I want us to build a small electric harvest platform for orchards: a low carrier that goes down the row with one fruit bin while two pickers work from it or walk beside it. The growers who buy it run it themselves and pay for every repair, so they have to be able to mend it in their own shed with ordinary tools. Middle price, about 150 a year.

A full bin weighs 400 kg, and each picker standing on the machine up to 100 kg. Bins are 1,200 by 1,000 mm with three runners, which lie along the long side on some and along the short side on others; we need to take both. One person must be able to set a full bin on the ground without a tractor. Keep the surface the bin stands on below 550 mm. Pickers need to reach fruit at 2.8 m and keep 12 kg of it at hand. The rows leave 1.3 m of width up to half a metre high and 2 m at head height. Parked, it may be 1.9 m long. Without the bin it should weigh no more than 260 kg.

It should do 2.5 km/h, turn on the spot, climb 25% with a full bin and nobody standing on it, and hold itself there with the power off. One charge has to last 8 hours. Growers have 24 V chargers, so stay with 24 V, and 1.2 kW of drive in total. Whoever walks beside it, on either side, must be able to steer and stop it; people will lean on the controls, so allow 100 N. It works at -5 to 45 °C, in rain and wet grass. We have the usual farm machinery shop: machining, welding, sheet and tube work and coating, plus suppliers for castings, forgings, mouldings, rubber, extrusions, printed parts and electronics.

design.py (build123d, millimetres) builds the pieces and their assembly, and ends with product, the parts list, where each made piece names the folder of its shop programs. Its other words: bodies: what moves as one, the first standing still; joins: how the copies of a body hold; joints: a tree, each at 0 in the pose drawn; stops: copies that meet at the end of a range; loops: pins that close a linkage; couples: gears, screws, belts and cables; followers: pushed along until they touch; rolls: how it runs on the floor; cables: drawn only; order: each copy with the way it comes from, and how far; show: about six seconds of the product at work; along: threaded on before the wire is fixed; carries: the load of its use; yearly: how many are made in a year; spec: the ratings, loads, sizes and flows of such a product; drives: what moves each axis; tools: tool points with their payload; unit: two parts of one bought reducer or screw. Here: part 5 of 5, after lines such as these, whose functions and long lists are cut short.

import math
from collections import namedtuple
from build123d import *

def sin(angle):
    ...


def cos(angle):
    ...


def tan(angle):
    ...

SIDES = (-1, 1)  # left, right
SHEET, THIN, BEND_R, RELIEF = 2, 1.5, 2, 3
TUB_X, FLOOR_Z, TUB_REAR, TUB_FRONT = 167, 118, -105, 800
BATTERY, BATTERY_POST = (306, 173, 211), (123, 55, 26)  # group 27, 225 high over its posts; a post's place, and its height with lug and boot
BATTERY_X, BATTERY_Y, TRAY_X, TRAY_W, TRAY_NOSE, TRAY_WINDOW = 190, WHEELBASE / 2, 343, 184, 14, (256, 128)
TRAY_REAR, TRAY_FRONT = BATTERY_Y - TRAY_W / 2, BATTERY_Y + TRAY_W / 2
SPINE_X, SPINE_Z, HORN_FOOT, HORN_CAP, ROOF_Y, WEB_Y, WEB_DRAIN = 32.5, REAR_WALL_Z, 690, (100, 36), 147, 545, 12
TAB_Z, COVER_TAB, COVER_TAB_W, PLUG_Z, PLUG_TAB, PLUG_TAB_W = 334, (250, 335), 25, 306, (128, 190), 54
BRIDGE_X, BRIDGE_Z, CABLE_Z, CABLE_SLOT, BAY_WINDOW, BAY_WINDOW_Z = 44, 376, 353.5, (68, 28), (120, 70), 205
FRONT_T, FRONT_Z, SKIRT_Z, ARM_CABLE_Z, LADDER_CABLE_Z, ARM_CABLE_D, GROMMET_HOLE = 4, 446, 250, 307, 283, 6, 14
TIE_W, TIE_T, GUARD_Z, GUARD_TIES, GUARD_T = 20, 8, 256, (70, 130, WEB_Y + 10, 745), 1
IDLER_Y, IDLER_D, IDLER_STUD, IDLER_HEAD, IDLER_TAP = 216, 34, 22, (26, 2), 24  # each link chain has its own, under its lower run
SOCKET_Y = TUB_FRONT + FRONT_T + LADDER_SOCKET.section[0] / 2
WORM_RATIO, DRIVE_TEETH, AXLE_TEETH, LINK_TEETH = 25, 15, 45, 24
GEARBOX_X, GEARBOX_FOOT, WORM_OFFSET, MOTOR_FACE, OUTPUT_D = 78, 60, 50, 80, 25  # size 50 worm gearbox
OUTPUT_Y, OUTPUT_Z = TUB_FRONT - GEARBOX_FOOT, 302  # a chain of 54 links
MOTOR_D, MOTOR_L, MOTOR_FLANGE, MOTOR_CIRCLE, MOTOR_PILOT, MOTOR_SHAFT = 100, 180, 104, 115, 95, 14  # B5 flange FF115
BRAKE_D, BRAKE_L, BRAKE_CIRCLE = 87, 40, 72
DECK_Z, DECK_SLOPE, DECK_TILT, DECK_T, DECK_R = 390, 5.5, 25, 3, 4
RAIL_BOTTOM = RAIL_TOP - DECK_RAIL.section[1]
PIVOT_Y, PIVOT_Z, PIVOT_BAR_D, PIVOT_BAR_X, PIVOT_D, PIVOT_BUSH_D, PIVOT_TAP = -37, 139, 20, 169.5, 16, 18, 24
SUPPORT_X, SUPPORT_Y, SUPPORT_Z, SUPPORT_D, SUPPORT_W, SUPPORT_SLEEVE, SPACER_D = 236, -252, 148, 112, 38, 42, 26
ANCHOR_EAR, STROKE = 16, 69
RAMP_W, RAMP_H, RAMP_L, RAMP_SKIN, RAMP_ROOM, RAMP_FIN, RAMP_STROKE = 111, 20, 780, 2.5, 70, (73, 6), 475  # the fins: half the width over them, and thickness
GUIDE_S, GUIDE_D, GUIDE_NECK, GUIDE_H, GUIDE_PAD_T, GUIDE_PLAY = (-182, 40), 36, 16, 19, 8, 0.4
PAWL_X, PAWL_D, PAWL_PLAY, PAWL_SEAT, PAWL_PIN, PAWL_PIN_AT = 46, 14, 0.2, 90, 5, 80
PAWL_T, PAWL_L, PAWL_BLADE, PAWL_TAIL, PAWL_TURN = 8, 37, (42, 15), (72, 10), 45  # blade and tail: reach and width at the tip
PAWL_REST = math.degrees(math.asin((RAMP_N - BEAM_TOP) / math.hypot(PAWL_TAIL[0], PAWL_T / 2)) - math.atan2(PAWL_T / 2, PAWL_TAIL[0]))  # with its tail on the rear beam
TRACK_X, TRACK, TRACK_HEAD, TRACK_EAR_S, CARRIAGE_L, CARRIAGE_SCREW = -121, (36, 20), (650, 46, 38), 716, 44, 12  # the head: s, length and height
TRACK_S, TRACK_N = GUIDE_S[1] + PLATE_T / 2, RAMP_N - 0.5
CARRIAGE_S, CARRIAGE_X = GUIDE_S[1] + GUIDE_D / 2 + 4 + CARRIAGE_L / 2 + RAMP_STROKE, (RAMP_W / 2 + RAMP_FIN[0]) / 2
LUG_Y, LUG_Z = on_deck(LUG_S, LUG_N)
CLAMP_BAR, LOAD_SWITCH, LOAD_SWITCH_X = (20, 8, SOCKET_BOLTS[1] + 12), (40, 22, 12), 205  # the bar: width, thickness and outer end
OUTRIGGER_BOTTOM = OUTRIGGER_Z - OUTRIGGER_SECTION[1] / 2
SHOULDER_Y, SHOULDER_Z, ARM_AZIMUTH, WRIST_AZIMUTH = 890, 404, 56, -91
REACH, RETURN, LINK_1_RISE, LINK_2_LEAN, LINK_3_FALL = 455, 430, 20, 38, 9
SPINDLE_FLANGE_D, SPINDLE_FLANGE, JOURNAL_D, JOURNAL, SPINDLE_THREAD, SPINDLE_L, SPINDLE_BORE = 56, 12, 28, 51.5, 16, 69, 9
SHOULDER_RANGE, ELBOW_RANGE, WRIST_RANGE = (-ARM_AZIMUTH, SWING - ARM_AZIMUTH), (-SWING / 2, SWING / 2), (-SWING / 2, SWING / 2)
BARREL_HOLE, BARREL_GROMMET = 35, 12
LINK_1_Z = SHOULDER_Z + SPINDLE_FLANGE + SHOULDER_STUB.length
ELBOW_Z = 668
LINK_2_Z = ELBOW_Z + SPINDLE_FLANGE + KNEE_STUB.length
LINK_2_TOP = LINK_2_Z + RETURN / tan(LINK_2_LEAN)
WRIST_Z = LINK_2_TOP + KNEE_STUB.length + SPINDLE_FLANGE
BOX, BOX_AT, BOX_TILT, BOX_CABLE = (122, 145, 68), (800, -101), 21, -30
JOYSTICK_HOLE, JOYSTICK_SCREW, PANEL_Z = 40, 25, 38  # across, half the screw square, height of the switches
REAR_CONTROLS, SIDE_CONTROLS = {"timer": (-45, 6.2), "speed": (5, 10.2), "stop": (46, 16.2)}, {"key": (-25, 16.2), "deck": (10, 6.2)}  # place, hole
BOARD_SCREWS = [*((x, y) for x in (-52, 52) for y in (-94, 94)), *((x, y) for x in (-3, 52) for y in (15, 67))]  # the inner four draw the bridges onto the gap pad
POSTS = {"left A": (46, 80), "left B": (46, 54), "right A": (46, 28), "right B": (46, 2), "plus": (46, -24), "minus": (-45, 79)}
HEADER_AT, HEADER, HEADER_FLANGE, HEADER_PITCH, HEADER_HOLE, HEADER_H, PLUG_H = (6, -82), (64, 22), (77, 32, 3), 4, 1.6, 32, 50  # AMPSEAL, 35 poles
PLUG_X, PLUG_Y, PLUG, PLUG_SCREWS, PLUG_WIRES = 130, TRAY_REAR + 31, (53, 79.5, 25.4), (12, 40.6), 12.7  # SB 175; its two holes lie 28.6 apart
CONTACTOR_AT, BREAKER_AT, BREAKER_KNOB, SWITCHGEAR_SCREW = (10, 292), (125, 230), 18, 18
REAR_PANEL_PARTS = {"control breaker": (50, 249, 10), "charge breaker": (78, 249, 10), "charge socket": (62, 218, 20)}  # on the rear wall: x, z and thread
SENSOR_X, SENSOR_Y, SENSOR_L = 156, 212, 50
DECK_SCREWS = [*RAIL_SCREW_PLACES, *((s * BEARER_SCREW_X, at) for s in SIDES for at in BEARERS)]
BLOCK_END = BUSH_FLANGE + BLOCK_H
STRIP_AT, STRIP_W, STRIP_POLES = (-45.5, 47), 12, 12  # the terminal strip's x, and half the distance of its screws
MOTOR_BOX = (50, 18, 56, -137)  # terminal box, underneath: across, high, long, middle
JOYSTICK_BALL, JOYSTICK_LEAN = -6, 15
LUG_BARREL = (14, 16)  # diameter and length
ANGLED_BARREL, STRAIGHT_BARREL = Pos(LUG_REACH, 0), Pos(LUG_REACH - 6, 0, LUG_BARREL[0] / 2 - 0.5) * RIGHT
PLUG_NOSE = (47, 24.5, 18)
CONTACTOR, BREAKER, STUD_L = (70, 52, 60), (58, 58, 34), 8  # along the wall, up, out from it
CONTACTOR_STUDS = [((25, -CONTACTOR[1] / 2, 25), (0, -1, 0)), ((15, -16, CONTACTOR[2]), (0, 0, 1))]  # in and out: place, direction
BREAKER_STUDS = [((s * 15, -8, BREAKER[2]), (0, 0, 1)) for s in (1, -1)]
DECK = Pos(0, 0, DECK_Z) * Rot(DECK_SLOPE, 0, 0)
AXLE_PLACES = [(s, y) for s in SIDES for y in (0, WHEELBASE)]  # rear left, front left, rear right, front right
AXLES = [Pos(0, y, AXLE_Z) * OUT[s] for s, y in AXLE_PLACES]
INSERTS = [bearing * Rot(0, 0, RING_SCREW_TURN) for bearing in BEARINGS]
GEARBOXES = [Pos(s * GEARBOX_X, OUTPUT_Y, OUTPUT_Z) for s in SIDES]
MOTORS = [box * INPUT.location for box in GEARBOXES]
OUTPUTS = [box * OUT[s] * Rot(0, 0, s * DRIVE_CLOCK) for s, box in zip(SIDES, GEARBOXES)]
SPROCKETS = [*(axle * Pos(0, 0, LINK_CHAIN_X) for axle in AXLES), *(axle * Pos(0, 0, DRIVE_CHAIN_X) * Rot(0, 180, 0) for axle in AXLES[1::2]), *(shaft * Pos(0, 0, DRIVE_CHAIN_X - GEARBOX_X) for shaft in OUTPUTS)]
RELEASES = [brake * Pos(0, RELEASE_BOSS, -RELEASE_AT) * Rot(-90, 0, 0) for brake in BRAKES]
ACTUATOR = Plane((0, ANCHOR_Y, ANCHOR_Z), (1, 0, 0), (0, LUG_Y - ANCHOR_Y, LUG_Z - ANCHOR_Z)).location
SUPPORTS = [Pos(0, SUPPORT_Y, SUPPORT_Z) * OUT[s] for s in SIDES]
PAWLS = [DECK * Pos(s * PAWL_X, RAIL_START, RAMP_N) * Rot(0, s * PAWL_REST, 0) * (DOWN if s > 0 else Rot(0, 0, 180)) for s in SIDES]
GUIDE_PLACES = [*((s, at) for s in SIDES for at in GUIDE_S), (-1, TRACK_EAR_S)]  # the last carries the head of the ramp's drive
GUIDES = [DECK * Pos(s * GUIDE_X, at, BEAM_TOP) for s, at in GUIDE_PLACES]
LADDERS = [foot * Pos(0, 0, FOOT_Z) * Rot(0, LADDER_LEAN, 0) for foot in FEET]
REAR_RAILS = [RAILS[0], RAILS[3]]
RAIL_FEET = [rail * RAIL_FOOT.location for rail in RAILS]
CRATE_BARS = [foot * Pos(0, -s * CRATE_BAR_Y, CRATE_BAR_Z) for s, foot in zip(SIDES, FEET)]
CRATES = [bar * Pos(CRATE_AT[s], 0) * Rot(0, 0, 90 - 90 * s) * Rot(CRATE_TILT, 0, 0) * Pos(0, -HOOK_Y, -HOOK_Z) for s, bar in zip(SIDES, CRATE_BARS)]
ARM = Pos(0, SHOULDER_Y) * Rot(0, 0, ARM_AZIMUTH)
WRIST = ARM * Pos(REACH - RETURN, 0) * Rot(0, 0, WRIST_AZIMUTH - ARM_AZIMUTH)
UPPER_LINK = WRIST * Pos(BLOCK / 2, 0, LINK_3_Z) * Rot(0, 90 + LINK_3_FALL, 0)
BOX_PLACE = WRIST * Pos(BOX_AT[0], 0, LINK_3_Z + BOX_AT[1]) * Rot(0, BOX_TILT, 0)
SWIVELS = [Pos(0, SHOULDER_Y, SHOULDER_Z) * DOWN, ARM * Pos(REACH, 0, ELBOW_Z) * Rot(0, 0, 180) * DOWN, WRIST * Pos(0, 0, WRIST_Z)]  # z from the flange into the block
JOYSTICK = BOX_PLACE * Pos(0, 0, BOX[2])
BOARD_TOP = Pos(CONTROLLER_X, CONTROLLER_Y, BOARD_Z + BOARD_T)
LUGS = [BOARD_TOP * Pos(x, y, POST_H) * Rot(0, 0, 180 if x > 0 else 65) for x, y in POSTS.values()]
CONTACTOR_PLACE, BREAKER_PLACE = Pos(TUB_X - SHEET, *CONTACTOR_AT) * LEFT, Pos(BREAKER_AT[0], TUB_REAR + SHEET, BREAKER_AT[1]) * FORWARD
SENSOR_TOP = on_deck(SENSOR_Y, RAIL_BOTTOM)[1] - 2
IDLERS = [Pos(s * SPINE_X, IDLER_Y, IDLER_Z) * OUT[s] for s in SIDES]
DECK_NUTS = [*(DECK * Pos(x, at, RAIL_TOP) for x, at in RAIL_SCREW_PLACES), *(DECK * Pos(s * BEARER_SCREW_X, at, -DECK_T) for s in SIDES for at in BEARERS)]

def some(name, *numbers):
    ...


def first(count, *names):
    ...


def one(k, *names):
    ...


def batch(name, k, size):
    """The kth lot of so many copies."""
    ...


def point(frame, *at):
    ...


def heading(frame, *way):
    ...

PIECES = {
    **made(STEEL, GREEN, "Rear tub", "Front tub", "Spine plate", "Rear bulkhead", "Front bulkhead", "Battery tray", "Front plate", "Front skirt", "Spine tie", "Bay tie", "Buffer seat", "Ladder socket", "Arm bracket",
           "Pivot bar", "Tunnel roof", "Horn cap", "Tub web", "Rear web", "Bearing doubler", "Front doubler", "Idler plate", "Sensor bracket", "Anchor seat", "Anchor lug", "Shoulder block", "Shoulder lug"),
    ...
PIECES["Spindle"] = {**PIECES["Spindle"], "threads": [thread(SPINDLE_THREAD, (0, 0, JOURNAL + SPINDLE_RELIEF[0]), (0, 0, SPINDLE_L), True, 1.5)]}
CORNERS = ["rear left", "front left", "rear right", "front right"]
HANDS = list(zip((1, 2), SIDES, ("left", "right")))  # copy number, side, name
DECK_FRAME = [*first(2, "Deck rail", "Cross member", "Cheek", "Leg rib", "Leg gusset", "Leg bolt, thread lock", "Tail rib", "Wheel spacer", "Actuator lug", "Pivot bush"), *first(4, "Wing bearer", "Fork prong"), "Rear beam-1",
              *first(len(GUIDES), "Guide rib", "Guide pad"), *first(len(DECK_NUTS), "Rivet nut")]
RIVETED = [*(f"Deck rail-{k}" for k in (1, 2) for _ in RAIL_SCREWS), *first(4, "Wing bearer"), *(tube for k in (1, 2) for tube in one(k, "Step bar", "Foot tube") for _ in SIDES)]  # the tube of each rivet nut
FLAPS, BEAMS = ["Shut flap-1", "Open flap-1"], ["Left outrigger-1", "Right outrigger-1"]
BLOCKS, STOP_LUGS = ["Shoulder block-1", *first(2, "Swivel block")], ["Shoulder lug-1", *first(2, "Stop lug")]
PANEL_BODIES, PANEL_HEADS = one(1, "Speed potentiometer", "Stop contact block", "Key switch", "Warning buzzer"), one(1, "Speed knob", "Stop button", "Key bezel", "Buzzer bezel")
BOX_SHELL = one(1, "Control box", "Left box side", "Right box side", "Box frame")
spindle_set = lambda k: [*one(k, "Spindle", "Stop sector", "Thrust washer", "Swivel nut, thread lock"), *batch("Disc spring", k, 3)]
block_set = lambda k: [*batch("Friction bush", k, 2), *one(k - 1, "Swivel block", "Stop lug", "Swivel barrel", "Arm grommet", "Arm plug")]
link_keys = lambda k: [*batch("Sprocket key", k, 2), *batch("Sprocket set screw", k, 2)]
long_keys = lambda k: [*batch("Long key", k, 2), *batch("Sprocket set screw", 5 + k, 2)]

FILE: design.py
BODIES = {
    "chassis": ["Rear tub-1"],
    **{f"{corner} wheels": [*one(k, "Axle", "Link sprocket", "Hub", "Hub washer", "Hub bolt, thread lock", "Twin spacer", "Valve extension", "Valve cap", "Hub cap"), *link_keys(k), *batch("Hub key", k, 2),
                            *(copy for n in (k, k + 4) for copy in one(n, "Bearing insert", "Bearing set screw", "Tyre", "Rim")), *batch("Wheel washer", k, 4), *batch("Wheel bolt", k, 4),
                            *([f"Axle sprocket-{k // 2}", *long_keys(k // 2)] if k % 2 == 0 else [])] for k, corner in enumerate(CORNERS, 1)},
    **{f"{hand} output shaft": [*one(k, "Worm wheel", "Drive sprocket"), *one(8 + k, "Sprocket key", "Sprocket set screw")] for k, _, hand in HANDS},
    **{f"{hand} rotor": one(k, "Motor rotor", "Worm", "Brake disc") for k, _, hand in HANDS},
    "deck": [*DECK_FRAME, *one(1, "Deck", "Rear panel", "Front panel", "Rod pin", "Ramp drive", "Track screw, thread lock", "Head screw, thread lock"), "Pin clip-2", *first(len(DECK_SCREWS), "Deck screw"),
             *first(4, "Ramp guide", "Guide screw, thread lock"), *first(2, "Support sleeve", "Support bolt", "Support nut")],
    "ramp": [*one(1, "Ramp", "Ramp carriage", "Ramp shoe"), *first(2, "Carriage screw, thread lock", "Shoe screw, thread lock", "Pawl pin")],
    **{f"{hand} bin pawl": one(k, "Bin pawl", "Pawl shaft") for k, _, hand in HANDS},
    **{f"{hand} support wheel": one(k, "Support rim", "Support tyre") for k, _, hand in HANDS},
    **{f"{hand} idler roller": [f"Idler roller-{k}"] for k, _, hand in HANDS},
    "actuator": ["Actuator case-1"],
    "actuator rod": ["Actuator rod-1"],
    "lower arm": [*spindle_set(1), *one(1, "Shoulder stub", "Lower link"), *block_set(2)],
    "middle arm": [*spindle_set(2), *spindle_set(3), *first(2, "Knee stub"), "Middle link-1"],
    "upper arm": [*block_set(3), "Arm plug-3", *one(1, "Upper link", "Link grommet", "Box base", "Box grommet", "Box gasket", "Terminal strip", "Joystick body", "Timer key", "Deck toggle"), *BOX_SHELL, *PANEL_BODIES, *PANEL_HEADS,
                  *first(2, "Box gusset", "Strip screw", "Strip nut", "Switch nut"), *first(4, "Box screw", "Joystick screw", "Joystick nut")],
    "joystick": ["Joystick lever-1"],
    **{f"{hand} crate": [f"Crate-{k}", flap, *batch("Hook screw", k, 4), *(copy for name in ("Crate hook", "Foam edging", "Pad cover", "Crate strap", "Peg sleeve", "Peg screw") for copy in batch(name, k, 2))]
       for (k, _, hand), flap in zip(HANDS, FLAPS)},
}


def joined(how, piece, *others):
    return [[piece, other, how] for other in others]


JOINS = [
    *(join for k in (1, 2) for join in joined("weld", f"Spine plate-{k}", *one(1, "Rear tub", "Front tub", "Front plate", "Front skirt", "Rear bulkhead", "Front bulkhead", "Battery tray", "Tunnel roof", "Horn cap", "Anchor seat"),
                                              *first(4, "Spine tie"), *one(k, "Tub web", "Rear web", "Pivot bar", "Idler plate", "Bearing doubler", "Front doubler"), *batch("Weld nut", k, 4))),
    *joined("weld", "Rear tub-1", *one(1, "Rear bulkhead", "Sensor bracket"), *first(2, "Pivot bar", "Bay tie", "Rear web"), *some("Bearing doubler", 3, 4), *batch("Weld nut", 5, 2), *batch("Weld nut", 7, 2)),
    *joined("weld", "Front tub-1", *one(1, "Front bulkhead", "Front plate", "Front skirt"), *first(2, "Side socket", "Buffer seat", "Tub web"), *some("Front doubler", 3, 4), *batch("Weld nut", 6, 2), *batch("Weld nut", 8, 2)),
    *joined("weld", "Spine plate-1", *first(2, "Bay tie")), *joined("weld", "Anchor seat-1", "Rear bulkhead-1", *first(2, "Anchor lug")),
    *joined("weld", "Battery tray-1", "Rear bulkhead-1", "Front bulkhead-1"), *joined("weld", "Front bulkhead-1", *first(2, "Side socket")),
    *joined("weld", "Front plate-1", *one(1, "Front skirt", "Ladder socket", "Arm bracket", "Horn cap")), *joined("weld", "Arm bracket-1", "Ladder socket-1", BLOCKS[0]),
    *joined("press", "Front bulkhead-1", *some("Cover stud", 1, 4)), *joined("press", "Rear bulkhead-1", *some("Cover stud", 2, 3), *first(4, "Socket nut")), *joined("press", "Front tub-1", *first(4, "Clinch nut")),
    *joined("press", "Box base-1", *first(2, "Strip nut")), *([f"Rivet nut-{k}", tube, "crimp"] for k, tube in enumerate(RIVETED, 1)),
    *joined("weld", BOX_SHELL[0], *BOX_SHELL[1:]), *joined("weld", BOX_SHELL[3], *BOX_SHELL[1:3]),
    # a battery is also held down by its cover's pad, and plugs are held by their latches and spring contacts
    *(join for k in (1, 2) for join in ([*one(k, "Battery pad", "Battery cover"), "glue"], [f"Battery-{k}", "Battery tray-1", "rests"], [*one(k, "Battery plug", "Battery socket"), "press"])),
    *joined("solder", "Controller board-1", *first(6, "Terminal post"), "Control socket-1"), ["Control plug-1", "Control socket-1", "press"], ["Hood gasket-1", "Controller hood-1", "glue"], ["Gap pad-1", "Heat sink-1", "glue"],
    *([*one(k, "Terminal boot", "Terminal post"), "press"] for k in range(1, 7)),
    *(join for k in (1, 2) for join in (*joined("weld", f"Deck rail-{k}", *first(2, "Cross member"), *batch("Wing bearer", k, 2), "Rear beam-1", f"Cheek-{k}"),
                                        *joined("weld", f"Cheek-{k}", "Rear beam-1", *one(k, "Leg rib", "Leg gusset", "Tail rib", "Wheel spacer")),
                                        [*one(k, "Leg gusset", "Wheel spacer"), "weld"], [*one(k, "Pivot bush", "Cheek"), "press"],
                                        [*one(k, "Bin pawl", "Pawl shaft"), "weld"], [f"Pawl pin-{k}", "Ramp-1", "press"], [f"Load switch-{k}", BEAMS[k - 1], "glue"])),
    *joined("weld", "Rear beam-1", *first(4, "Fork prong"), *first(2, "Actuator lug"), *some("Guide pad", 1, 3)),
    *(join for k, (s, _) in enumerate(GUIDE_PLACES, 1) for join in joined("weld", f"Guide rib-{k}", f"Guide pad-{k}", f"Deck rail-{SIDES.index(s) + 1}")),
    *(join for k in (1, 2) for join in (*joined("weld", BEAMS[k - 1], *one(k, "Foot tube", "Step bar", "Clamp bar"), *batch("Foot gusset", k, 2)), *joined("weld", f"Foot tube-{k}", *batch("Foot plate", k, 2), *batch("Foot gusset", k, 2)),
                                        *joined("weld", f"Crate bar-{k}", f"Crate bar plate-{k}", *batch("Bar end", k, 2)),
                                        *(weld for rail in batch("Ladder rail", k, 2) for weld in joined("weld", rail, *one(k, "First rung", "Second rung", "Third rung"), *batch("Upper rung", k, 3))),
                                        *([foam, f"Crate-{k}", "clamp"] for foam in batch("Foam edging", k, 2)),
                                        *(seam for strap in batch("Crate strap", k, 2) for seam in joined("sew", strap, *batch("Pad cover", k, 2))))),
    *(join for k in range(1, 5) for join in ([*one(k, "Rail plug", "Ladder rail"), "press"], [*one(k, "Pad cover", "Foam edging"), "glue"], [*one(k, "Hub cap", "Twin spacer"), "press"])),
    ["Shut flap-1", "Pad cover-2", "sew"], ["Open flap-1", "Pad cover-4", "sew"],  # one blank, sewn along one edge
    *(join for k in (1, 2, 3) for join in (*joined("press", BLOCKS[k - 1], *batch("Friction bush", k, 2)), [STOP_LUGS[k - 1], BLOCKS[k - 1], "weld"], [*one(k, "Stop sector", "Spindle"), "weld"])),
    *joined("weld", "Shoulder stub-1", "Spindle-1", "Lower link-1"), *joined("weld", "Swivel barrel-1", "Lower link-1", BLOCKS[1]),
    *joined("weld", "Knee stub-1", "Spindle-2", "Middle link-1"), *joined("weld", "Knee stub-2", "Spindle-3", "Middle link-1"), *joined("weld", "Swivel barrel-2", "Upper link-1", BLOCKS[2]),
    *(join for gusset in first(2, "Box gusset") for join in joined("weld", gusset, "Upper link-1", "Box base-1")),
    *([*one(k, "Arm plug", "Swivel barrel"), "press"] for k in (1, 2)), ["Arm plug-3", "Upper link-1", "press"],
    *(join for k in (1, 2) for join in (*joined("weld", f"Rest post-{k}", *one(k, "Rest arm", "Rest bar")), [*one(k, "Rest arm", "Rest nut"), "weld"], *joined("press", f"Rest bar-{k}", *batch("Rest plug", k, 2)))),
]


def hinge(name, on, moves, at, axis, **more):
    return {"name": name, "type": "hinge", "on": on, "moves": moves, "at": list(at), "axis": list(axis), **more}


X, Y, Z, ROLLING = Vector(1, 0, 0), Vector(0, 1, 0), Vector(0, 0, 1), (-1, 0, 0)
ARM_JOINTS = [("shoulder", "chassis", "lower arm", SHOULDER_RANGE, {"elbow": -45, "wrist": 75}), ("elbow", "lower arm", "middle arm", ELBOW_RANGE, {"shoulder": 110, "wrist": 80}),
              ("wrist", "middle arm", "upper arm", WRIST_RANGE, {"shoulder": 70, "elbow": 85})]
RAMP_CARRYING = 125  # run out so far, the pawls stand behind a bin 1000 long; one of 1200 needs 325
JOINTS = [
    *(hinge(f"{corner} axle", "chassis", f"{corner} wheels", point(axle, 0, 0, TUB_X), ROLLING) for corner, axle in zip(CORNERS, AXLES)),
    *(hinge(f"{hand} output", "chassis", f"{hand} output shaft", box.position, ROLLING) for (_, _, hand), box in zip(HANDS, GEARBOXES)),
    *(hinge(f"{hand} motor", "chassis", f"{hand} rotor", point(motor, 0, 0, -MOTOR_L / 2), Y) for (_, _, hand), motor in zip(HANDS, MOTORS)),
    *(hinge(f"{hand} idler", "chassis", f"{hand} idler roller", point(at, 0, 0, -SPINE_X / 2), ROLLING) for (_, _, hand), at in zip(HANDS, IDLERS)),
    hinge("tip", "chassis", "deck", (0, PIVOT_Y, PIVOT_Z), X, range=[0, DECK_TILT]),  # the actuator's limit switches end it both ways; lowered, the deck lies on its buffers
    hinge("actuator swing", "chassis", "actuator", ACTUATOR.position, X),
    {"name": "actuator stroke", "type": "slide", "on": "actuator", "moves": "actuator rod", "at": point(ACTUATOR, 0, 0, 330), "axis": heading(ACTUATOR, 0, 0, 1), "range": [0, STROKE]},
    {"name": "ramp slide", "type": "slide", "on": "deck", "moves": "ramp", "at": point(DECK, TRACK_X, CARRIAGE_S, TRACK_N), "axis": heading(DECK, 0, -1, 0), "range": [0, RAMP_STROKE]},
    *(hinge(f"{hand} pawl", "ramp", f"{hand} bin pawl", point(at, 0, -PAWL_SEAT / 2, 0), heading(DECK, 0, s, 0), range=[0, round(PAWL_TURN - PAWL_REST, 1)], after={"ramp slide": RAMP_CARRYING})
      for (_, s, hand), at in zip(HANDS, PAWLS)),
    *(hinge(f"{hand} support", "deck", f"{hand} support wheel", point(at, 0, 0, SUPPORT_X), ROLLING) for (_, _, hand), at in zip(HANDS, SUPPORTS)),
    *(hinge(name, on, moves, point(swivel, 0, 0, BLOCK_END / 2), Z, range=list(swing), after=after, holds_by=[f"Friction bush-{2 * k - 1}", f"Spindle-{k}"])
      for k, ((name, on, moves, swing, after), swivel) in enumerate(zip(ARM_JOINTS, SWIVELS), 1)),
    {"name": "joystick", "type": "ball", "on": "upper arm", "moves": "joystick", "at": point(JOYSTICK, 0, 0, JOYSTICK_BALL), "axis": heading(JOYSTICK, 0, 0, 1), "range": [-JOYSTICK_LEAN, JOYSTICK_LEAN], "holds_by": "hand"},
    *({"name": f"{hand} crate off its bar", "type": "slide", "on": "chassis", "moves": f"{hand} crate", "at": list(bar.position), "axis": heading(crate_at, 0, 0, 1), "range": [0, 45], "loose": True}
      for (_, _, hand), bar, crate_at in zip(HANDS, CRATE_BARS, CRATES)),
]


def put(pieces, way=None, travel=None, **more):
    return {"put": [pieces] if isinstance(pieces, str) else list(pieces), **({"from": list(way), "travel": travel} if way is not None else {}), **more}


def moved(pieces, *path):
    return put(pieces, path=[list(move) for move in path])


def group(name, steps, way, travel):
    """Built aside, then brought in as one."""
    return [{"group": name, "steps": steps}, put(f"@{name}", way, travel)]


def along(frame, *way):
    return Vector(heading(frame, *(way or (0, 0, 1))))


def keyed(at, sprocket_name, keys):
    """A sprocket with its two keys and their set screws."""
    return [put(sprocket_name), put(keys[:2], along(at), 60), put(keys[2], along(at, 0, 1, 0), 100), put(keys[3], along(at, 0, -1, 0), 100)]


def chassis_steps():
    backed = lambda k, s: [put(f"Spine plate-{k}"), put(one(k, "Bearing doubler", "Front doubler", "Idler plate"), s * X, 20), put(batch("Weld nut", k, 4), -s * X, 30)]
    yield from (*backed(1, -1), put(first(4, "Spine tie"), X, 80), put("Tunnel roof-1", X, 80), put("Anchor seat-1", Z, 80), put(first(2, "Anchor lug"), Z, 40), *group("right spine", backed(2, 1), X, 80))
    guard_nuts = [put(batch("Clinch nut", k, 2), -s * X, 20) for k, s, _ in HANDS]
    for name, doubler, bearings, more in (("Rear tub", "Bearing doubler", (5, 7), []), ("Front tub", "Front doubler", (6, 8), guard_nuts)):
        seats = [step for n, (k, s, _) in zip(bearings, HANDS) for step in (put(f"{doubler}-{k + 2}", s * X, 20), put(batch("Weld nut", n, 2), -s * X, 30))]
        yield from group(name, [put(f"{name}-1"), *more, *seats], -Z, 370)
    for name, nuts in (("Rear bulkhead", [*some("Cover stud", 2, 3), *first(4, "Socket nut")]), ("Front bulkhead", some("Cover stud", 1, 4))):
        yield from group(name, [put(f"{name}-1"), put(nuts, -Z, 20)], Z, 360)
    yield from (put("Battery tray-1", -Z, 60), *(put(f"Pivot bar-{k}", s * X, 340) for k, s, _ in HANDS), put(first(2, "Tub web", "Rear web"), Z, 360), put([*first(2, "Bay tie"), "Sensor bracket-1"], Z, 360))
    yield from (put("Front plate-1", Y, 30), put("Front skirt-1", Y, 30), put("Horn cap-1", Z, 30), put("Ladder socket-1", Y, 60))
    yield from (put(first(2, "Buffer seat"), Z, 100), put("Arm bracket-1", Y, 100), put(BLOCKS[0], Y, 50), put(STOP_LUGS[0], Y, 50))
    yield from (put(f"Side socket-{k}", s * X, 260) for k, s, _ in HANDS)


def chain_steps():
    for k, s, _ in HANDS:
        yield from ({"group": f"idler {k}", "steps": [put(f"Idler stud-{k}"), put(f"Idler roller-{k}", s * X, 40)]}, moved(f"@idler {k}", (sum(GUARD_TIES[:2]) / 2 - IDLER_Y) * Y, 330 * Z))
        yield from (put(f"Idler washer-{k}", s * X, 400), put(f"Idler bolt, thread lock-{k}", s * X, 420))
    yield put(first(2, "Link chain"), in_place="threaded")
    yield from (put("Rear chain guard-1", Z, 250), moved("Front chain guard-1", 10 * Z, -45 * Y, 190 * Z), put(first(4, "Guard screw, thread lock"), Z, 200))


def axle_steps(k, s):
    """The keyways are open at the axle's inner end, so that it slides through sprockets and bearings from outside."""
    out = s * X
    yield moved(one(k, "Bearing housing", "Bearing insert"), 50 * out, 320 * Z)
    yield from (put(batch("Bearing screw", k, 2)[n], path=[list(50 * out), list(50 * Y), list(320 * Z)]) for n in (0, 1))
    yield put(one(k + 4, "Bearing housing", "Bearing insert"), out, 220)
    yield put(batch("Bearing screw", k + 4, 2), out, 220)
    yield {"group": f"link sprocket {k}", "steps": keyed(SPROCKETS[k - 1], f"Link sprocket-{k}", link_keys(k))}
    yield moved(f"@link sprocket {k}", -4 * out, -38 * Y, 320 * Z)
    if k % 2 == 0:
        yield from group(f"axle sprocket {k}", keyed(SPROCKETS[3 + k // 2], f"Axle sprocket-{k // 2}", long_keys(k // 2)), Z, 360)
    yield put(f"Axle-{k}", out, 380)
    yield from (put(f"Bearing set screw-{n}", along(INSERTS[n - 1], 0, 1, 0), 30) for n in (k, k + 4))


def gearmotor_steps(k):
    shaft = OUTPUTS[k - 1]
    yield {"group": f"gearmotor {k}", "steps": [
        put(one(k, "Gearbox case", "Worm", "Worm wheel")), put(one(k, "Motor stator", "Motor rotor"), -Y, 60), put(batch("Motor screw", k, 4), -Y, 200),
        put(one(k, "Brake magnet", "Brake disc"), -Y, 50), put(batch("Brake screw", k, 3), -Y, 70), put(f"Sprocket key-{8 + k}", along(shaft, 0, 1, 0), 100),
        put(f"Drive sprocket-{k}", along(shaft), 40), put(f"Sprocket set screw-{8 + k}", along(shaft, 0, 1, 0), 100)]}
    yield from (moved(f"@gearmotor {k}", 54.5 * Z, -44 * Y, 200 * Z), put(batch("Gearbox washer", k, 4), Y, 130), put(batch("Gearbox screw, thread lock", k, 4), Y, 130))
    yield moved(f"Release handle-{k}", 70 * along(RELEASES[k - 1]), 280 * SIDES[k - 1] * X)


def electrics_steps():
    screws = len(BOARD_SCREWS)
    yield from group("controller", [
        put("Heat sink-1"), put(["Gap pad-1", *first(screws, "Board spacer")], Z, 20),
        *group("board", [put("Controller board-1"), put([*first(6, "Terminal post"), "Control socket-1"], Z, 20)], Z, 20), put(first(6, "Post seal"), Z, 30),
        *group("hood", [put("Controller hood-1"), put("Hood gasket-1", -Z, 10)], Z, 50), put(first(screws, "Hood washer"), Z, 30), put(first(screws, "Hood screw"), Z, 50)], Z, 220)
    yield from (put(first(4, "Sink screw"), Z, 220), moved(one(1, "Main breaker", "Charging socket"), 20 * Y, 260 * Z), moved(one(1, "Control breaker", "Charge breaker"), 20 * Y, 220 * Z), put("Contactor-1", Z, 200))
    yield from (put(batch("Switchgear screw, thread lock", 1, 2), X, 300), put([*batch("Switchgear screw, thread lock", 2, 2), *first(2, "Breaker boot"), "Charging cap-1"], -Y, 40))
    yield from (put("Slot grommet-1", Y, 30), put("Slot grommet-2", -Y, 30), put(first(2, "Front grommet"), Y, 130), moved("Sensor nut-2", -40 * Y, 150 * Z), put("Deck sensor-1", Z, 150), put("Sensor nut-1", Z, 140))
    yield from (put(first(2, "Battery socket"), Z, 140), put(first(4, "Socket screw"), Z, 140), put([*first(5, "Cable lug"), "Straight lug-1", "Control plug-1"], Z, 180))
    yield from (put(first(6, name), Z, 180) for name in ("Lug washer", "Lug screw", "Terminal boot"))

def battery_steps(k, s):
    """A battery slides in from the side, between the wheels and under the lowered deck."""
    out = s * X
    yield from (put(f"Battery-{k}", out, 520), put(f"Battery plug-{k}", out, 380))
    yield from ({"group": f"battery cover {k}", "steps": [put(f"Battery cover-{k}"), put(f"Battery pad-{k}", -Z, 260)]}, moved(f"@battery cover {k}", 16 * Z, 400 * out))
    yield from (moved(batch(name, k, 2), 14 * Z, 260 * out) for name in ("Cover washer", "Cover nut"))


def rest_steps(k, s):
    """A side rest goes in last, and comes out before a battery cover does."""
    out, plugs = s * X, batch("Rest plug", k, 2)
    yield from group(f"bin rest {k}", [put(f"Rest arm-{k}"), put(f"Rest nut-{k}", -s * X, 60), put(f"Rest post-{k}", Z, 40), put(f"Rest bar-{k}", Z, 40),
                                       put(plugs[0], -s * X, 30), put(plugs[1], out, 30)], out, 200)
    yield from (put(f"Rest washer-{k}", -Z, 60), put(f"Rest bolt, thread lock-{k}", -Z, 60))


def ramp_steps():
    up, ahead = along(DECK), along(DECK, 0, 1, 0)
    yield from (put(first(4, "Ramp guide"), up, 80), put(first(4, "Guide screw, thread lock"), up, 80), put(one(1, "Ramp drive", "Ramp carriage"), up, 100))
    yield from (put("Head screw, thread lock-1", up, 80), moved("Track screw, thread lock-1", -25 * ahead, 80 * up))
    pawls = [step for k in (1, 2) for step in group(f"pawl {k}", [put(f"Pawl shaft-{k}"), put(f"Bin pawl-{k}", -ahead, 40)], -ahead, 110)]
    yield from group("ramp", [put("Ramp-1"), *pawls, put(first(2, "Pawl pin"), up, 30), put("Ramp shoe-1", -up, 20), put(first(2, "Shoe screw, thread lock"), -up, 30)], -ahead, RAMP_L + 120)
    yield put(first(2, "Carriage screw, thread lock"), -up, 300)


def deck_steps():
    up, ahead = along(DECK), along(DECK, 0, 1, 0)
    yield from (put(first(2, "Deck buffer"), Z, 100), put(["Actuator case-1", "Actuator rod-1"], Z, 170), moved("Anchor pin-1", -73.5 * X, 150 * Z), put("Pin clip-1", Z, 150))
    frame = [put("Rear beam-1"), put(first(2, "Deck rail"), ahead, 50), put([*first(4, "Wing bearer"), *first(len(GUIDES), "Guide rib")], up, 80), put(first(len(GUIDES), "Guide pad"), up, 60), put(first(2, "Cross member"), up, 80),
             put(first(4, "Fork prong"), up, 80), put(first(2, "Actuator lug"), -up, 80)]
    for k, s, _ in HANDS:
        frame += [put(f"Cheek-{k}", s * X, 180), put(f"Leg rib-{k}", -Y, 60), put(one(k, "Wheel spacer", "Tail rib"), s * X, 180), put(f"Leg gusset-{k}", s * X, 180), put(f"Pivot bush-{k}", -s * X, 30)]
    yield {"group": "deck frame", "steps": [*frame, put(first(2, "Leg bolt, thread lock"), -Y, 40), put(first(len(DECK_NUTS), "Rivet nut"), up, 30), *ramp_steps()]}
    yield from (moved("@deck frame", 3 * Z, -8 * Y, 6 * Z, -40 * Y, 380 * Z), *(put(f"Pivot screw, thread lock-{k}", s * X, 220) for k, s, _ in HANDS))
    yield from (moved("Rod pin-1", -44 * X, -250 * Z), put("Pin clip-2", -Z, 250), put(["Rear panel-1", "Front panel-1"], up, 120), put("Deck-1", up, 150), put(first(len(DECK_SCREWS), "Deck screw"), up, 120))
    for k, s, _ in HANDS:
        wheel = [put(one(k, "Support tyre", "Support rim", "Support sleeve")), put(f"Support bolt-{k}", s * X, 120)]
        yield from (*group(f"support wheel {k}", wheel, s * X, 220), put(f"Support nut-{k}", -s * X, 40))


def wheel_steps(k, s):
    out = s * X
    yield from (moved(key_name, 20 * way, 150 * out) for key_name, way in zip(batch("Hub key", k, 2), (Z, -Z)))
    yield from (put(f"Hub-{k}", out, 150), put(f"Hub washer-{k}", out, 100), put(f"Hub bolt, thread lock-{k}", out, 120), put(one(k, "Tyre", "Rim"), out, 200), put(f"Twin spacer-{k}", out, 220))
    yield from (put(one(k + 4, "Tyre", "Rim"), out, 120), put([*batch("Wheel washer", k, 4), f"Hub cap-{k}"], out, 100), put([*batch("Wheel bolt", k, 4), *one(k, "Valve extension", "Valve cap")], out, 300))


def bushed(k):
    into = along(SWIVELS[k - 1])
    return [put(f"Friction bush-{2 * k - 1}", -into, 40), put(f"Friction bush-{2 * k}", into, 90)]


def sprung(k):
    into = along(SWIVELS[k - 1])
    return [put(piece, into, 90) for piece in (f"Thrust washer-{k}", *batch("Disc spring", k, 3), f"Swivel nut, thread lock-{k}")]


def arm_steps():
    rear, right, up = (along(BOX_PLACE, *way) for way in (X, Y, Z))
    yield from bushed(1)
    yield from group("lower arm", [put("Spindle-1"), put("Stop sector-1", -Z, 80), put("Shoulder stub-1", Z, 30), put("Lower link-1", Z, 60), put("Swivel barrel-1", along(ARM, 1, 0, 0), 30),
                                   put(BLOCKS[1], Z, 30), put(STOP_LUGS[1], Z, 70), *bushed(2)], Z, 100)
    yield from sprung(1)
    yield from group("middle arm", [put("Spindle-2"), put("Knee stub-1", Z, 30), put("Middle link-1", Z, 60), put("Knee stub-2", Z, 30), put("Spindle-3", Z, 30),
                                    put("Stop sector-2", -Z, 80), put("Stop sector-3", Z, 80)], Z, 100)
    yield from sprung(2)
    base = group("box base", [put("Box base-1"), put(first(2, "Strip nut"), -up, 20)], up, 30)
    yield from group("upper arm", [put(BLOCKS[2]), put(STOP_LUGS[2], -Z, 70), put("Swivel barrel-2", Z, 30), put("Upper link-1", along(WRIST, 1, 0, 0), 30), put(first(2, "Box gusset"), up, 60), *base, *bushed(3)], Z, 100)
    yield from sprung(3)
    yield from (moved(f"Arm grommet-{k}", -8 * along(at, 1, 0, 0), 40 * along(at)) for k, at in enumerate(SWIVELS[1:], 1))
    yield moved("Link grommet-1", 8 * along(UPPER_LINK, 1, 0, 0), 40 * along(UPPER_LINK), 70 * along(UPPER_LINK, 1, 0, 0))
    yield from (put("Arm plug-1", -Z, 30), put("Arm plug-2", Z, 30), moved("Arm plug-3", 9 * along(UPPER_LINK), 70 * along(UPPER_LINK, 1, 0, 0)), put("Box grommet-1", up, 40), put("Terminal strip-1", up, 40), put(first(2, "Strip screw"), up, 40))
    box = [put(BOX_SHELL[0]), put(BOX_SHELL[1], -right, 20), put(BOX_SHELL[2], right, 20), put(BOX_SHELL[3], -up, 20),
           moved([*PANEL_BODIES[:2], "Timer key-1"], -22 * rear, -70 * up), moved([PANEL_BODIES[2], "Deck toggle-1"], -30 * right, -70 * up), moved(PANEL_BODIES[3], 20 * rear, -70 * up),
           put([*PANEL_HEADS[:2], "Switch nut-1"], rear, 30), put([PANEL_HEADS[2], "Switch nut-2"], right, 30), put(PANEL_HEADS[3], -rear, 30),
           put(["Joystick body-1", "Joystick lever-1"], up, 50), put(first(4, "Joystick screw"), up, 80), put(first(4, "Joystick nut"), -up, 80)]
    yield from (put("Box gasket-1", up, 40), *group("control box", box, up, 60), put(first(4, "Box screw"), -up, 30))


def ladder_steps(k, s):
    ladder, crate_at, rails = LADDERS[k - 1], CRATES[k - 1], batch("Ladder rail", k, 2)
    across_it, plates, back = along(ladder, 0, 1, 0), batch("Foot plate", k, 2), along(REAR_RAILS[k - 1], 0, 1, 0)
    nuts = [f"Rivet nut-{n}" for n, tube in enumerate(RIVETED, 1) if tube in one(k, "Step bar", "Foot tube")]
    yield from group(f"outrigger {k}", [put(BEAMS[k - 1]), put(f"Clamp bar-{k}", -s * X, 160), put(f"Foot tube-{k}", s * X, 30), put(f"Step bar-{k}", Z, 40), put(batch("Foot gusset", k, 2), Z, 40),
                                        put(plates[0], across_it, 30), put(plates[1], -across_it, 30), put(nuts, Z, 30), put(f"Load switch-{k}", -Z, 30)], s * X, 560)
    yield from (put(batch("Outrigger washer", k, 2), -Z, 330), put(batch("Outrigger bolt, thread lock", k, 2), -Z, 330), put(f"Step-{k}", Z, 150), put(batch("Step screw, thread lock", k, 4), Z, 60))
    rungs = [*one(k, "First rung", "Second rung", "Third rung"), *batch("Upper rung", k, 3)]
    yield from group(f"ladder {k}", [put(rails[0]), put(rungs, -across_it, 30), put(rails[1], -across_it, 30), put(batch("Rail plug", k, 2), along(ladder), 30)], along(ladder, 1, 0, 0), 120)
    yield from (put(batch(name, n, 4), along(RAIL_FEET[n - 1], 0, 1, 0), 50) for n in (2 * k - 1, 2 * k) for name in ("Rail sleeve", "Foot washer", "Foot screw"))
    yield put(batch("Rail sleeve", 8 + k, 2), back, 40)
    ends = [put(end, along(CRATE_BARS[k - 1], t, 0, 0), 20) for end, t in zip(batch("Bar end", k, 2), SIDES)]
    yield from group(f"crate holder {k}", [put(f"Crate bar plate-{k}"), put(f"Crate bar-{k}", back, 30), *ends], back, 30)
    yield from (put(batch("Crate bar screw", k, 2), back, 60), put(batch("Crate bar washer", k, 2), -back, 40), put(batch("Crate bar nut", k, 2), -back, 40))
    top, side, pads = along(crate_at), along(crate_at, 1, 0, 0), (2 * k - 1, 2 * k)
    steps = [put(f"Crate-{k}"), *(put(f"{name}-{n}", way, 70) for name in ("Foam edging", "Pad cover") for n, way in zip(pads, (top, -top))), *(put(f"Crate strap-{n}", t * side, 20) for n, t in zip(pads, SIDES)),
             put(FLAPS[k - 1], -top, 90), *(put(batch(name, k, 2), along(crate_at, 0, -1, 0), 40) for name in ("Peg sleeve", "Peg screw")),
             put(batch("Crate hook", k, 2), along(crate_at, 0, 1, 0), 40), put(batch("Hook screw", k, 4), along(crate_at, 0, 1, 0), 70)]
    yield from ({"group": f"crate {k}", "steps": steps}, moved(f"@crate {k}", 45 * top, -300 * along(crate_at, 0, 1, 0)))


# Screws without a lock nut or wave washer go in with medium thread lock; those named so are too short to stay tight without it.
ORDER = [
    *chassis_steps(),
    *(step for k, (s, _) in enumerate(AXLE_PLACES, 1) for step in axle_steps(k, s)),
    *chain_steps(), *gearmotor_steps(1), *gearmotor_steps(2), put(first(2, "Drive chain"), in_place="threaded"),
    put(["Left drive guard-1", "Right drive guard-1"], Z, 130), *(put(batch("Drive guard screw, thread lock", k, 2), s * X, 220) for k, s, _ in HANDS),
    *electrics_steps(), *deck_steps(),
    *(step for k, (s, _) in enumerate(AXLE_PLACES, 1) for step in wheel_steps(k, s)),
    *arm_steps(), *ladder_steps(1, -1), *ladder_steps(2, 1), *battery_steps(1, -1), *battery_steps(2, 1), *rest_steps(1, -1), *rest_steps(2, 1),
]


def run(body, frame, *stops):
    """Points of a cable's way, each (x, y, z, and its direction there), in that frame."""
    return [[body, point(frame, *stop[:3]), heading(frame, *stop[3:])] for stop in stops]


def cable(d, colour, *runs):
    return {"d": d, "finish": f"{colour} rubber", "through": [stop for part in runs for stop in part]}


def lead(d, colour, *stops):
    return cable(d, colour, run("chassis", Pos(), *stops))


def ducted(x, z):
    """Through both bulkheads' grommets."""
    return [(x, TRAY_REAR - 10, z, *Y), (x, TRAY_FRONT + 10, z, *Y)]


def stud(frame, at, way, sign=1):
    """The end of a stud, and the direction out of it (or, with sign -1, into it)."""
    return (*point(frame, *(Vector(at) + Vector(way) * STUD_L)), *heading(frame, *(Vector(way) * sign)))


HEAVY, MOTOR_LEAD, HEAVY_BEND = 12, 8, 37  # 35 and 16 mm2
BARRELS = dict(zip(POSTS, (point(lug * ANGLED_BARREL, 0, 0, LUG_BARREL[1]) for lug in LUGS)))
POLE_REAR, POLE_FRONT, POLE_Z, POLE_OUT = PLUG_Y - PLUG_WIRES, PLUG_Y + PLUG_WIRES, PLUG_Z + PLUG[2] / 2, PLUG_X + 2 * PLUG[1] - PLUG_NOSE[1]
POST_IN, POST_OUT, POST_Y = BATTERY_X - BATTERY_POST[0], BATTERY_X + BATTERY_POST[0], BATTERY_Y + BATTERY_POST[1]
LOW_LANE, HIGH_LANE, MOTOR_BOX_X, MOTOR_BOX_Z = CABLE_Z - 4.5, CABLE_Z + 4.5, GEARBOX_X - MOTOR_BOX[0] / 2, OUTPUT_Z + WORM_OFFSET - MOTOR_D / 2 - 8
_, HEADER_Y, HEADER_TOP = point(BOARD_TOP, *HEADER_AT, PLUG_H)
BEHIND_WALL, LOAD_SWITCH_Z = TUB_REAR + 30, OUTRIGGER_BOTTOM - LOAD_SWITCH[2] / 2
BREAKER_OUT = point(BREAKER_PLACE, *BREAKER_STUDS[1][0])


def battery_leads(s, outer, inner):
    far, turn = POST_OUT - POLE_OUT, HEAVY_BEND
    return [lead(HEAVY, outer, (s * POLE_OUT, POLE_REAR, POLE_Z, s, 0, 0), (s * (POST_OUT + 2), POLE_REAR + far + 2, POLE_Z, *Y), (s * POST_OUT, POST_Y - 12, POLE_Z, *Y)),
            lead(HEAVY, inner, (s * POLE_OUT, POLE_FRONT, POLE_Z, s, 0, 0), (s * (POLE_OUT + turn), POLE_FRONT + turn, POLE_Z, *Y), (s * POLE_OUT, POLE_FRONT + 2 * turn, POLE_Z, -s, 0, 0),
                 (s * (POST_IN + 12), POST_Y, POLE_Z, -s, 0, 0))]


def from_socket(s):
    return [(s * PLUG_X, POLE_REAR, POLE_Z, -s, 0, 0), (s * (PLUG_X - HEAVY_BEND), POLE_REAR - HEAVY_BEND, POLE_Z, *-Y)]


def motor_lead(post, colour, lane, end_y):
    (x, y, z), s, r = BARRELS[post], math.copysign(1, lane), 25
    return lead(MOTOR_LEAD, colour, (x, y, z, *Z), (x, y, LOW_LANE - r, *Z), (x + r, y, LOW_LANE, *X), (lane, y + lane - x - r, LOW_LANE, *Y), *ducted(lane, LOW_LANE),
                (lane, end_y - 22, MOTOR_BOX_Z + 15, 0, 1, -1), (s * MOTOR_BOX_X, end_y + 8, MOTOR_BOX_Z, s, 0, 0))


def ahead(x, y=HEADER_Y + 6):
    """From the controller's plug, forward over its hood."""
    return [(x, y, HEADER_TOP, *Z), (x, y + 19, HEADER_TOP + 19, *Y), (x, 25, HEADER_TOP + 6, *Y)]


def forward(x, lane):
    """On from there, across to its lane and through both bulkheads."""
    y = 66 - x
    return [*ahead(x), (x, y - 40, HEADER_TOP + 8, 0, 1, 0.2), (x + 40, y, HIGH_LANE - 4, 1, 0, 0.25), (lane - 30, y, HIGH_LANE, *X), (lane, y + 30, HIGH_LANE, *Y), *ducted(lane, HIGH_LANE)]


def across_to(y):
    """From the controller's plug, over the actuator to the right."""
    return [(-68, y, HEADER_TOP, *Z), (-42, y, 346, *X), (25, y, 346, *X)]


def at_back(name, dx, sign):
    """A terminal on the back of a part in the rear wall."""
    x, z, _ = REAR_PANEL_PARTS[name]
    return (x + dx, BEHIND_WALL, z, 0, sign, 0)


def brake_lead(x, s):
    return lead(5.5, "grey", *forward(x, s * 15), (s * (GEARBOX_X - BRAKE_D / 2), TRAY_FRONT + 30, HIGH_LANE - 3, s, 0, 0))


def box_lead(pole, *stops, d=3):
    """From the terminal strip to one of the box's controls."""
    y = 7 * pole - 31.5
    return cable(d, "grey", run("upper arm", BOX_PLACE, (STRIP_AT[0] + STRIP_W / 2, y, 8, *X), *stops))


RISING, LEANING = (cos(LINK_1_RISE), 0, sin(LINK_1_RISE)), (-sin(LINK_2_LEAN), 0, cos(LINK_2_LEAN))
on_link_1 = lambda x: (x, 0, LINK_1_Z + x * tan(LINK_1_RISE), *RISING)
on_link_2 = lambda x: (REACH - x, 0, LINK_2_Z + x / tan(LINK_2_LEAN), *LEANING)

# Rails: 24 V battery, two 12 V 100 Ah in series, through their plugs, the 150 A main breaker and the contactor to the plus post, all 35 mm2. It gives 2 x 35 A rated and 125 A on the laden climb;
#   the board holds it to 200 A, and to 10 s above 150 A.
#   24 V control, 2.2 A: from the main breaker through the 3 A control breaker and the feed cable to the board, out through the control cable, key switch and stop button, back to the board;
#   it feeds the contactor's coil, both brakes and the regulators, so either switch stops the machine. The stop button's second contact, on a core of its own and switched to minus,
#   holds the gates of coil and brakes down without the microcontroller, which also compares the two.
#   24 V charging, 10 A: from the socket through the 15 A breaker to the main breaker, and back through the controller's plug; the charger's plug grounds the socket's third pole, which bars travel.
#   12 V, 0.1 A for the gate drivers, 5 V, 0.05 A for the logic and the joystick, and 3.3 V for the tilt sensor: regulators on the board.
# Left and right motor: a MOSFET bridge each, posts A and B, 16 mm2 leads, 140 A for 10 s. Brakes: a low-side switch each; their four-core cables also bring back the motors' thermal switches, which lie in series.
# Contactor coil and buzzer: a low-side switch each. Actuator and ramp drive, 3 A each and never at once: three bridge legs behind a 7 A fuse and a shunt, two-core cables.
# Deck sensor, and the two load switches in series: two-wire inputs. Joystick, speed knob, timer key and deck toggle: inputs on the twelve-core control cable, which runs inside the arm.
# The toggle tips the deck; with the timer key held it runs the ramp.
CABLES = [
    *battery_leads(-1, "black", "red"), *battery_leads(1, "red", "black"),
    lead(HEAVY, "blue", (-PLUG_X, POLE_FRONT, POLE_Z, *X), (PLUG_X, POLE_FRONT, POLE_Z, *X)),
    lead(HEAVY, "black", *from_socket(-1), (*point(LUGS[-1] * STRAIGHT_BARREL, 0, 0, LUG_BARREL[1]), *heading(LUGS[-1], -1, 0, 0))),
    lead(HEAVY, "red", *from_socket(1), (100, 140, 272, 0.1, -1, -1), (108, 40, 222, *-Y), stud(BREAKER_PLACE, *BREAKER_STUDS[0], -1)),
    lead(HEAVY, "red", stud(BREAKER_PLACE, *BREAKER_STUDS[1]), (BREAKER_OUT[0], -51, BREAKER_OUT[2], *Y), stud(CONTACTOR_PLACE, *CONTACTOR_STUDS[0], -1)),
    lead(HEAVY, "red", stud(CONTACTOR_PLACE, *CONTACTOR_STUDS[1]), (61, -5, 312, -0.03, 0, 1), (24, -4, LOW_LANE, *-X), (BARRELS["plus"][0] + HEAVY_BEND, BARRELS["plus"][1], LOW_LANE, *-X), (*BARRELS["plus"], *-Z)),
    motor_lead("left A", "red", -22.5, 500), motor_lead("left B", "black", -7.5, 524), motor_lead("right A", "red", 7.5, 524), motor_lead("right B", "black", 22.5, 500),
    brake_lead(-118, -1), brake_lead(-94, 1),
    lead(4, "grey", *across_to(HEADER_Y + 7), (70, -35, 330, 1, 0.4, -0.6), (TUB_X - SHEET - CONTACTOR[2], -12, CONTACTOR_AT[1] + 16, *X)),
    lead(4, "red", (BREAKER_OUT[0], BREAKER_OUT[1] + 4, BREAKER_OUT[2] + 9, *Z), (118, -50, 254, -1, 0.5, 0), (70, -48, 256, *-X), at_back("control breaker", 4, -1)),
    lead(4, "red", *across_to(HEADER_Y - 7), (44, -60, 320, 0.1, 0.4, -1), (45, -50, 270, *-Z), at_back("control breaker", -5, -1)),
    lead(4, "red", (BREAKER_OUT[0] - 4, BREAKER_OUT[1] + 4, BREAKER_OUT[2] + 8, -0.4, 0, 0.9), (112, -57, 247, -1, 0.2, 0), (97, -58, 248, -1, -0.2, 0), at_back("charge breaker", 4, -1)),
    lead(4, "red", at_back("charge breaker", -5, 1), (71, -58, 234, *-Z), at_back("charge socket", 6, -1)),
    lead(5, "black", *across_to(HEADER_Y), (52, -48, 320, 0.2, 0.5, -1), (57, -38, 255, *-Z), at_back("charge socket", -5, -1)),
    cable(5.5, "black", run("chassis", Pos(), *ahead(-86), (-86, 110, HEADER_TOP + 4, *Y)), run("actuator", ACTUATOR, (-28, 0, 50, *X))),
    cable(5.5, "black", run("chassis", Pos(), (-122, HEADER_Y - 6, HEADER_TOP, *Z), (-130, HEADER_Y + 18, HEADER_TOP + 24, -0.2, 1, 0)),
          run("deck", DECK, (TRACK_X - 12, GUIDE_S[1], RAIL_BOTTOM - 8, *Y), (TRACK_X - 10, TRACK_S + 25, TRACK_N - TRACK[1] / 2, *Z))),
    lead(3.5, "grey", *ahead(-125), (-126, 110, HEADER_TOP + 6, *Y), (-148, 165, 304, -0.4, 1, -0.6), (-SENSOR_X, SENSOR_Y - 14, SENSOR_TOP - SENSOR_L - 14, *Y), (-SENSOR_X, SENSOR_Y, SENSOR_TOP - SENSOR_L, *Z)),
    lead(ARM_CABLE_D, "black", *forward(-102, 7.5), (8, 640, LADDER_CABLE_Z + 20, 0, 1, -0.25), (0, TUB_FRONT - 20, LADDER_CABLE_Z, *Y), (0, TUB_FRONT + 12, LADDER_CABLE_Z, *Y), (-40, 846, 305, -1, 0, 0.6),
         (-150, 846, 378, -1, -0.2, 0.6), (LOAD_SWITCH[0] / 2 - LOAD_SWITCH_X, SOCKET_Y + 5, LOAD_SWITCH_Z, *-X)),
    lead(ARM_CABLE_D, "black", (LOAD_SWITCH[0] / 2 - LOAD_SWITCH_X, SOCKET_Y - 4, LOAD_SWITCH_Z, *X), (-140, SOCKET_Y - 4, 378, 1, 0, -0.5), (0, SOCKET_Y - 4, 344, *X), (140, SOCKET_Y - 4, 378, 1, 0, 0.5),
         (LOAD_SWITCH_X - LOAD_SWITCH[0] / 2, SOCKET_Y - 4, LOAD_SWITCH_Z, *X)),
    cable(ARM_CABLE_D, "grey",
          run("chassis", Pos(), *forward(-110, 0), (0, TUB_FRONT - 30, ARM_CABLE_Z, *Y), (0, SHOULDER_Y - 28, ARM_CABLE_Z, *Y), (0, SHOULDER_Y, SHOULDER_Z - SPINDLE_L, *Z)),
          run("lower arm", ARM, (0, 0, LINK_1_Z - 20, *Z), on_link_1(19), on_link_1(REACH - 80), (REACH - 16, 0, ELBOW_Z - BLOCK_END - BARREL_HOLE, *X), (REACH, 0, ELBOW_Z - SPINDLE_L + 2, *Z)),
          run("middle arm", ARM, (REACH, 0, LINK_2_Z - 15, *Z), on_link_2(10), on_link_2(RETURN - 10), (REACH - RETURN, 0, LINK_2_TOP + 15, *Z), (REACH - RETURN, 0, WRIST_Z + SPINDLE_L - 2, *Z)),
          run("upper arm", WRIST, (16, 0, WRIST_Z + BLOCK_END + BARREL_HOLE, *X)), run("upper arm", UPPER_LINK, (0, 0, 100, *Z), (6, 0, 728, *Z)),
          run("upper arm", BOX_PLACE, (BOX_CABLE, 0, -2, *Z), (BOX_CABLE, 0, 20, *Z), (BOX_CABLE - 9, -18, 40, -0.45, -0.9, 0), (STRIP_AT[0], -36, 20, *-Z), (STRIP_AT[0], -36, SHEET + 12, *-Z))),
    box_lead(3, (-16, -10.5, 8, *X), (0, -10.5, 24, *Z), (0, -10.5, BOX[2] - 32, *Z)),
    box_lead(2, (8, -17.5, 8, *X), (29, -2, 23, 0.3, 0.6, 1), (BOX[0] / 2 - 14, REAR_CONTROLS["speed"][0], PANEL_Z, *X)),
    box_lead(8, (-10, 27, 10, 1, 0.3, 0.2), (BOX[0] / 2 - 26, REAR_CONTROLS["stop"][0], PANEL_Z, *X)),
    box_lead(1, (-10, -28, 10, 1, -0.3, 0.2), (BOX[0] / 2 - 18, REAR_CONTROLS["timer"][0], PANEL_Z, *X)),
    box_lead(9, (-28, 28, 19, 0.2, -0.2, 1), (SIDE_CONTROLS["key"][0], 41, PANEL_Z, *Y), (SIDE_CONTROLS["key"][0], BOX[1] / 2 - 26, PANEL_Z, *Y)),
    box_lead(10, (-10, 38.5, 14, 1, 0, 0.6), (SIDE_CONTROLS["deck"][0], BOX[1] / 2 - 18, PANEL_Z, *Y)),
    *(box_lead(pole, (-27, 7 * pole - 31.5, 16, 0.4, 0, 1), (-24, y + 1, 27, *Z), (26 - BOX[0] / 2, y, PANEL_Z - 2, *-X), d=2) for pole, y in ((6, 8), (7, 14))),  # the buzzer's two leads
]

product = {
    "name": "Electric orchard harvest platform",
    "yearly": 150,
    "pieces": PIECES,
    "bodies": BODIES,
    "joins": JOINS,
    "joints": JOINTS,
    "stops": [{"joint": name, "at": end, "between": [STOP_LUGS[k - 1], f"Stop sector-{k}"]} for k, (name, _, _, swing, _) in enumerate(ARM_JOINTS, 1) for end in swing]
             + [{"joint": f"{hand} pawl", "at": round(PAWL_TURN - PAWL_REST, 1), "between": [f"Bin pawl-{k}", "Ramp shoe-1"]} for k, _, hand in HANDS],
    "followers": [{"joint": f"{hand} pawl", "between": [f"Bin pawl-{k}", "Rear beam-1"], "toward": 1} for k, _, hand in HANDS],
    "loops": [{"between": ["actuator rod", "deck"], "at": [0, LUG_Y, LUG_Z], "axis": list(X)}],
    "couples": [couple for k, _, hand in HANDS for couple in (
        {"follows": f"rear {hand} axle", "drive": f"front {hand} axle", "between": batch("Link sprocket", k, 2), "belt": f"Link chain-{k}"},
        {"follows": f"{hand} output", "drive": f"front {hand} axle", "between": one(k, "Drive sprocket", "Axle sprocket"), "belt": f"Drive chain-{k}"},
        {"follows": f"{hand} motor", "drive": f"{hand} output", "ratio": WORM_RATIO, "between": one(k, "Worm", "Worm wheel"), "unit": True})],
    # A side gives 1.9 Nm x 75 x 0.77 = 110 Nm rated, and 9 Nm x 75 x 0.7 = 470 at 140 A. Fully laden (830 kg) the 25% gradient takes 245 Nm, for a short climb, and a turn on the spot 320 on turf and 420 on a road.
    # A brake holds 3 Nm x 75 = 225 Nm before the worm's friction; the gradient asks 187. Actuator and ramp drive have no brake: their screws lock themselves
    "drives": [*({"joint": f"front {hand} axle", "by": one(k, "Motor stator", "Motor rotor"), "rated": 110, "peak": 460, "speed": 240, "brake": True} for k, _, hand in HANDS),
               {"joint": "actuator stroke", "by": ["Actuator case-1", "Actuator rod-1"], "rated": 6000, "peak": 7000, "speed": 4, "brake": True},
               {"joint": "ramp slide", "by": ["Ramp drive-1", "Ramp carriage-1"], "rated": 2500, "peak": 3000, "speed": 10, "brake": True}],
    # The bin rides between the prongs, against the ramp's pawls. To set it down the deck tips until the support wheels land, the ramp lowers the bin until the ground trips the pawls, and the vehicle creeps away.
    # The bin is also the counterweight: with an empty one, two pickers on the ladders lift the rear wheels at 10% nose down, and a sudden stop from full speed would pitch them over.
    # So while a load switch is open the board allows 0.8 km/h only (11 J of travel, where going over takes 20), and beyond 5% nose down it sounds the buzzer and allows only backing up.
    # It ramps every start and stop to 0.3 m/s2, and to half that beyond 10% nose up, where a full bin leaves little weight on the front wheels.
    # There it allows only creeping back down, as a full bin with its long side lengthwise would lift them at about 20%.
    "tools": [{"on": "Deck-1", "at": point(DECK, 0, 160, 0), "payload_kg": 400}],
    "rolls": {"along": list(Y), "wheels": [[f"{corner} axle", *some("Tyre", k, k + 4)] for k, corner in enumerate(CORNERS, 1)]},
    "carries": [{"on": ["Deck-1", *first(2, "Deck rail")], "newtons": 4000}, {"on": ["Third rung-2"], "newtons": 1000}, {"on": ["Step-1"], "newtons": 1000}],
    "cables": CABLES,
    "order": ORDER,
    "show": [{"move": {"joystick.tilt": 12, "roll": 500, "ramp slide": RAMP_CARRYING}, "seconds": 1.4}, {"move": {"joystick.tilt": 0, "shoulder": 30, "elbow": -60, "wrist": 30}, "seconds": 1},
             {"move": {"actuator stroke": STROKE - 1}, "seconds": 1.1}, {"move": {"ramp slide": 380}, "seconds": 1}, {"move": {"roll": 900}, "seconds": 0.8},
             {"move": {"actuator stroke": 0, "ramp slide": 0, "shoulder": 0, "elbow": 0, "wrist": 0}, "seconds": 1.3}],
    "spec": {"grams": 200000, "volts": 24, "watts": 1200, "run_hours": 8, "use": "vehicle, outdoor", "celsius": [-5, 45]},
}
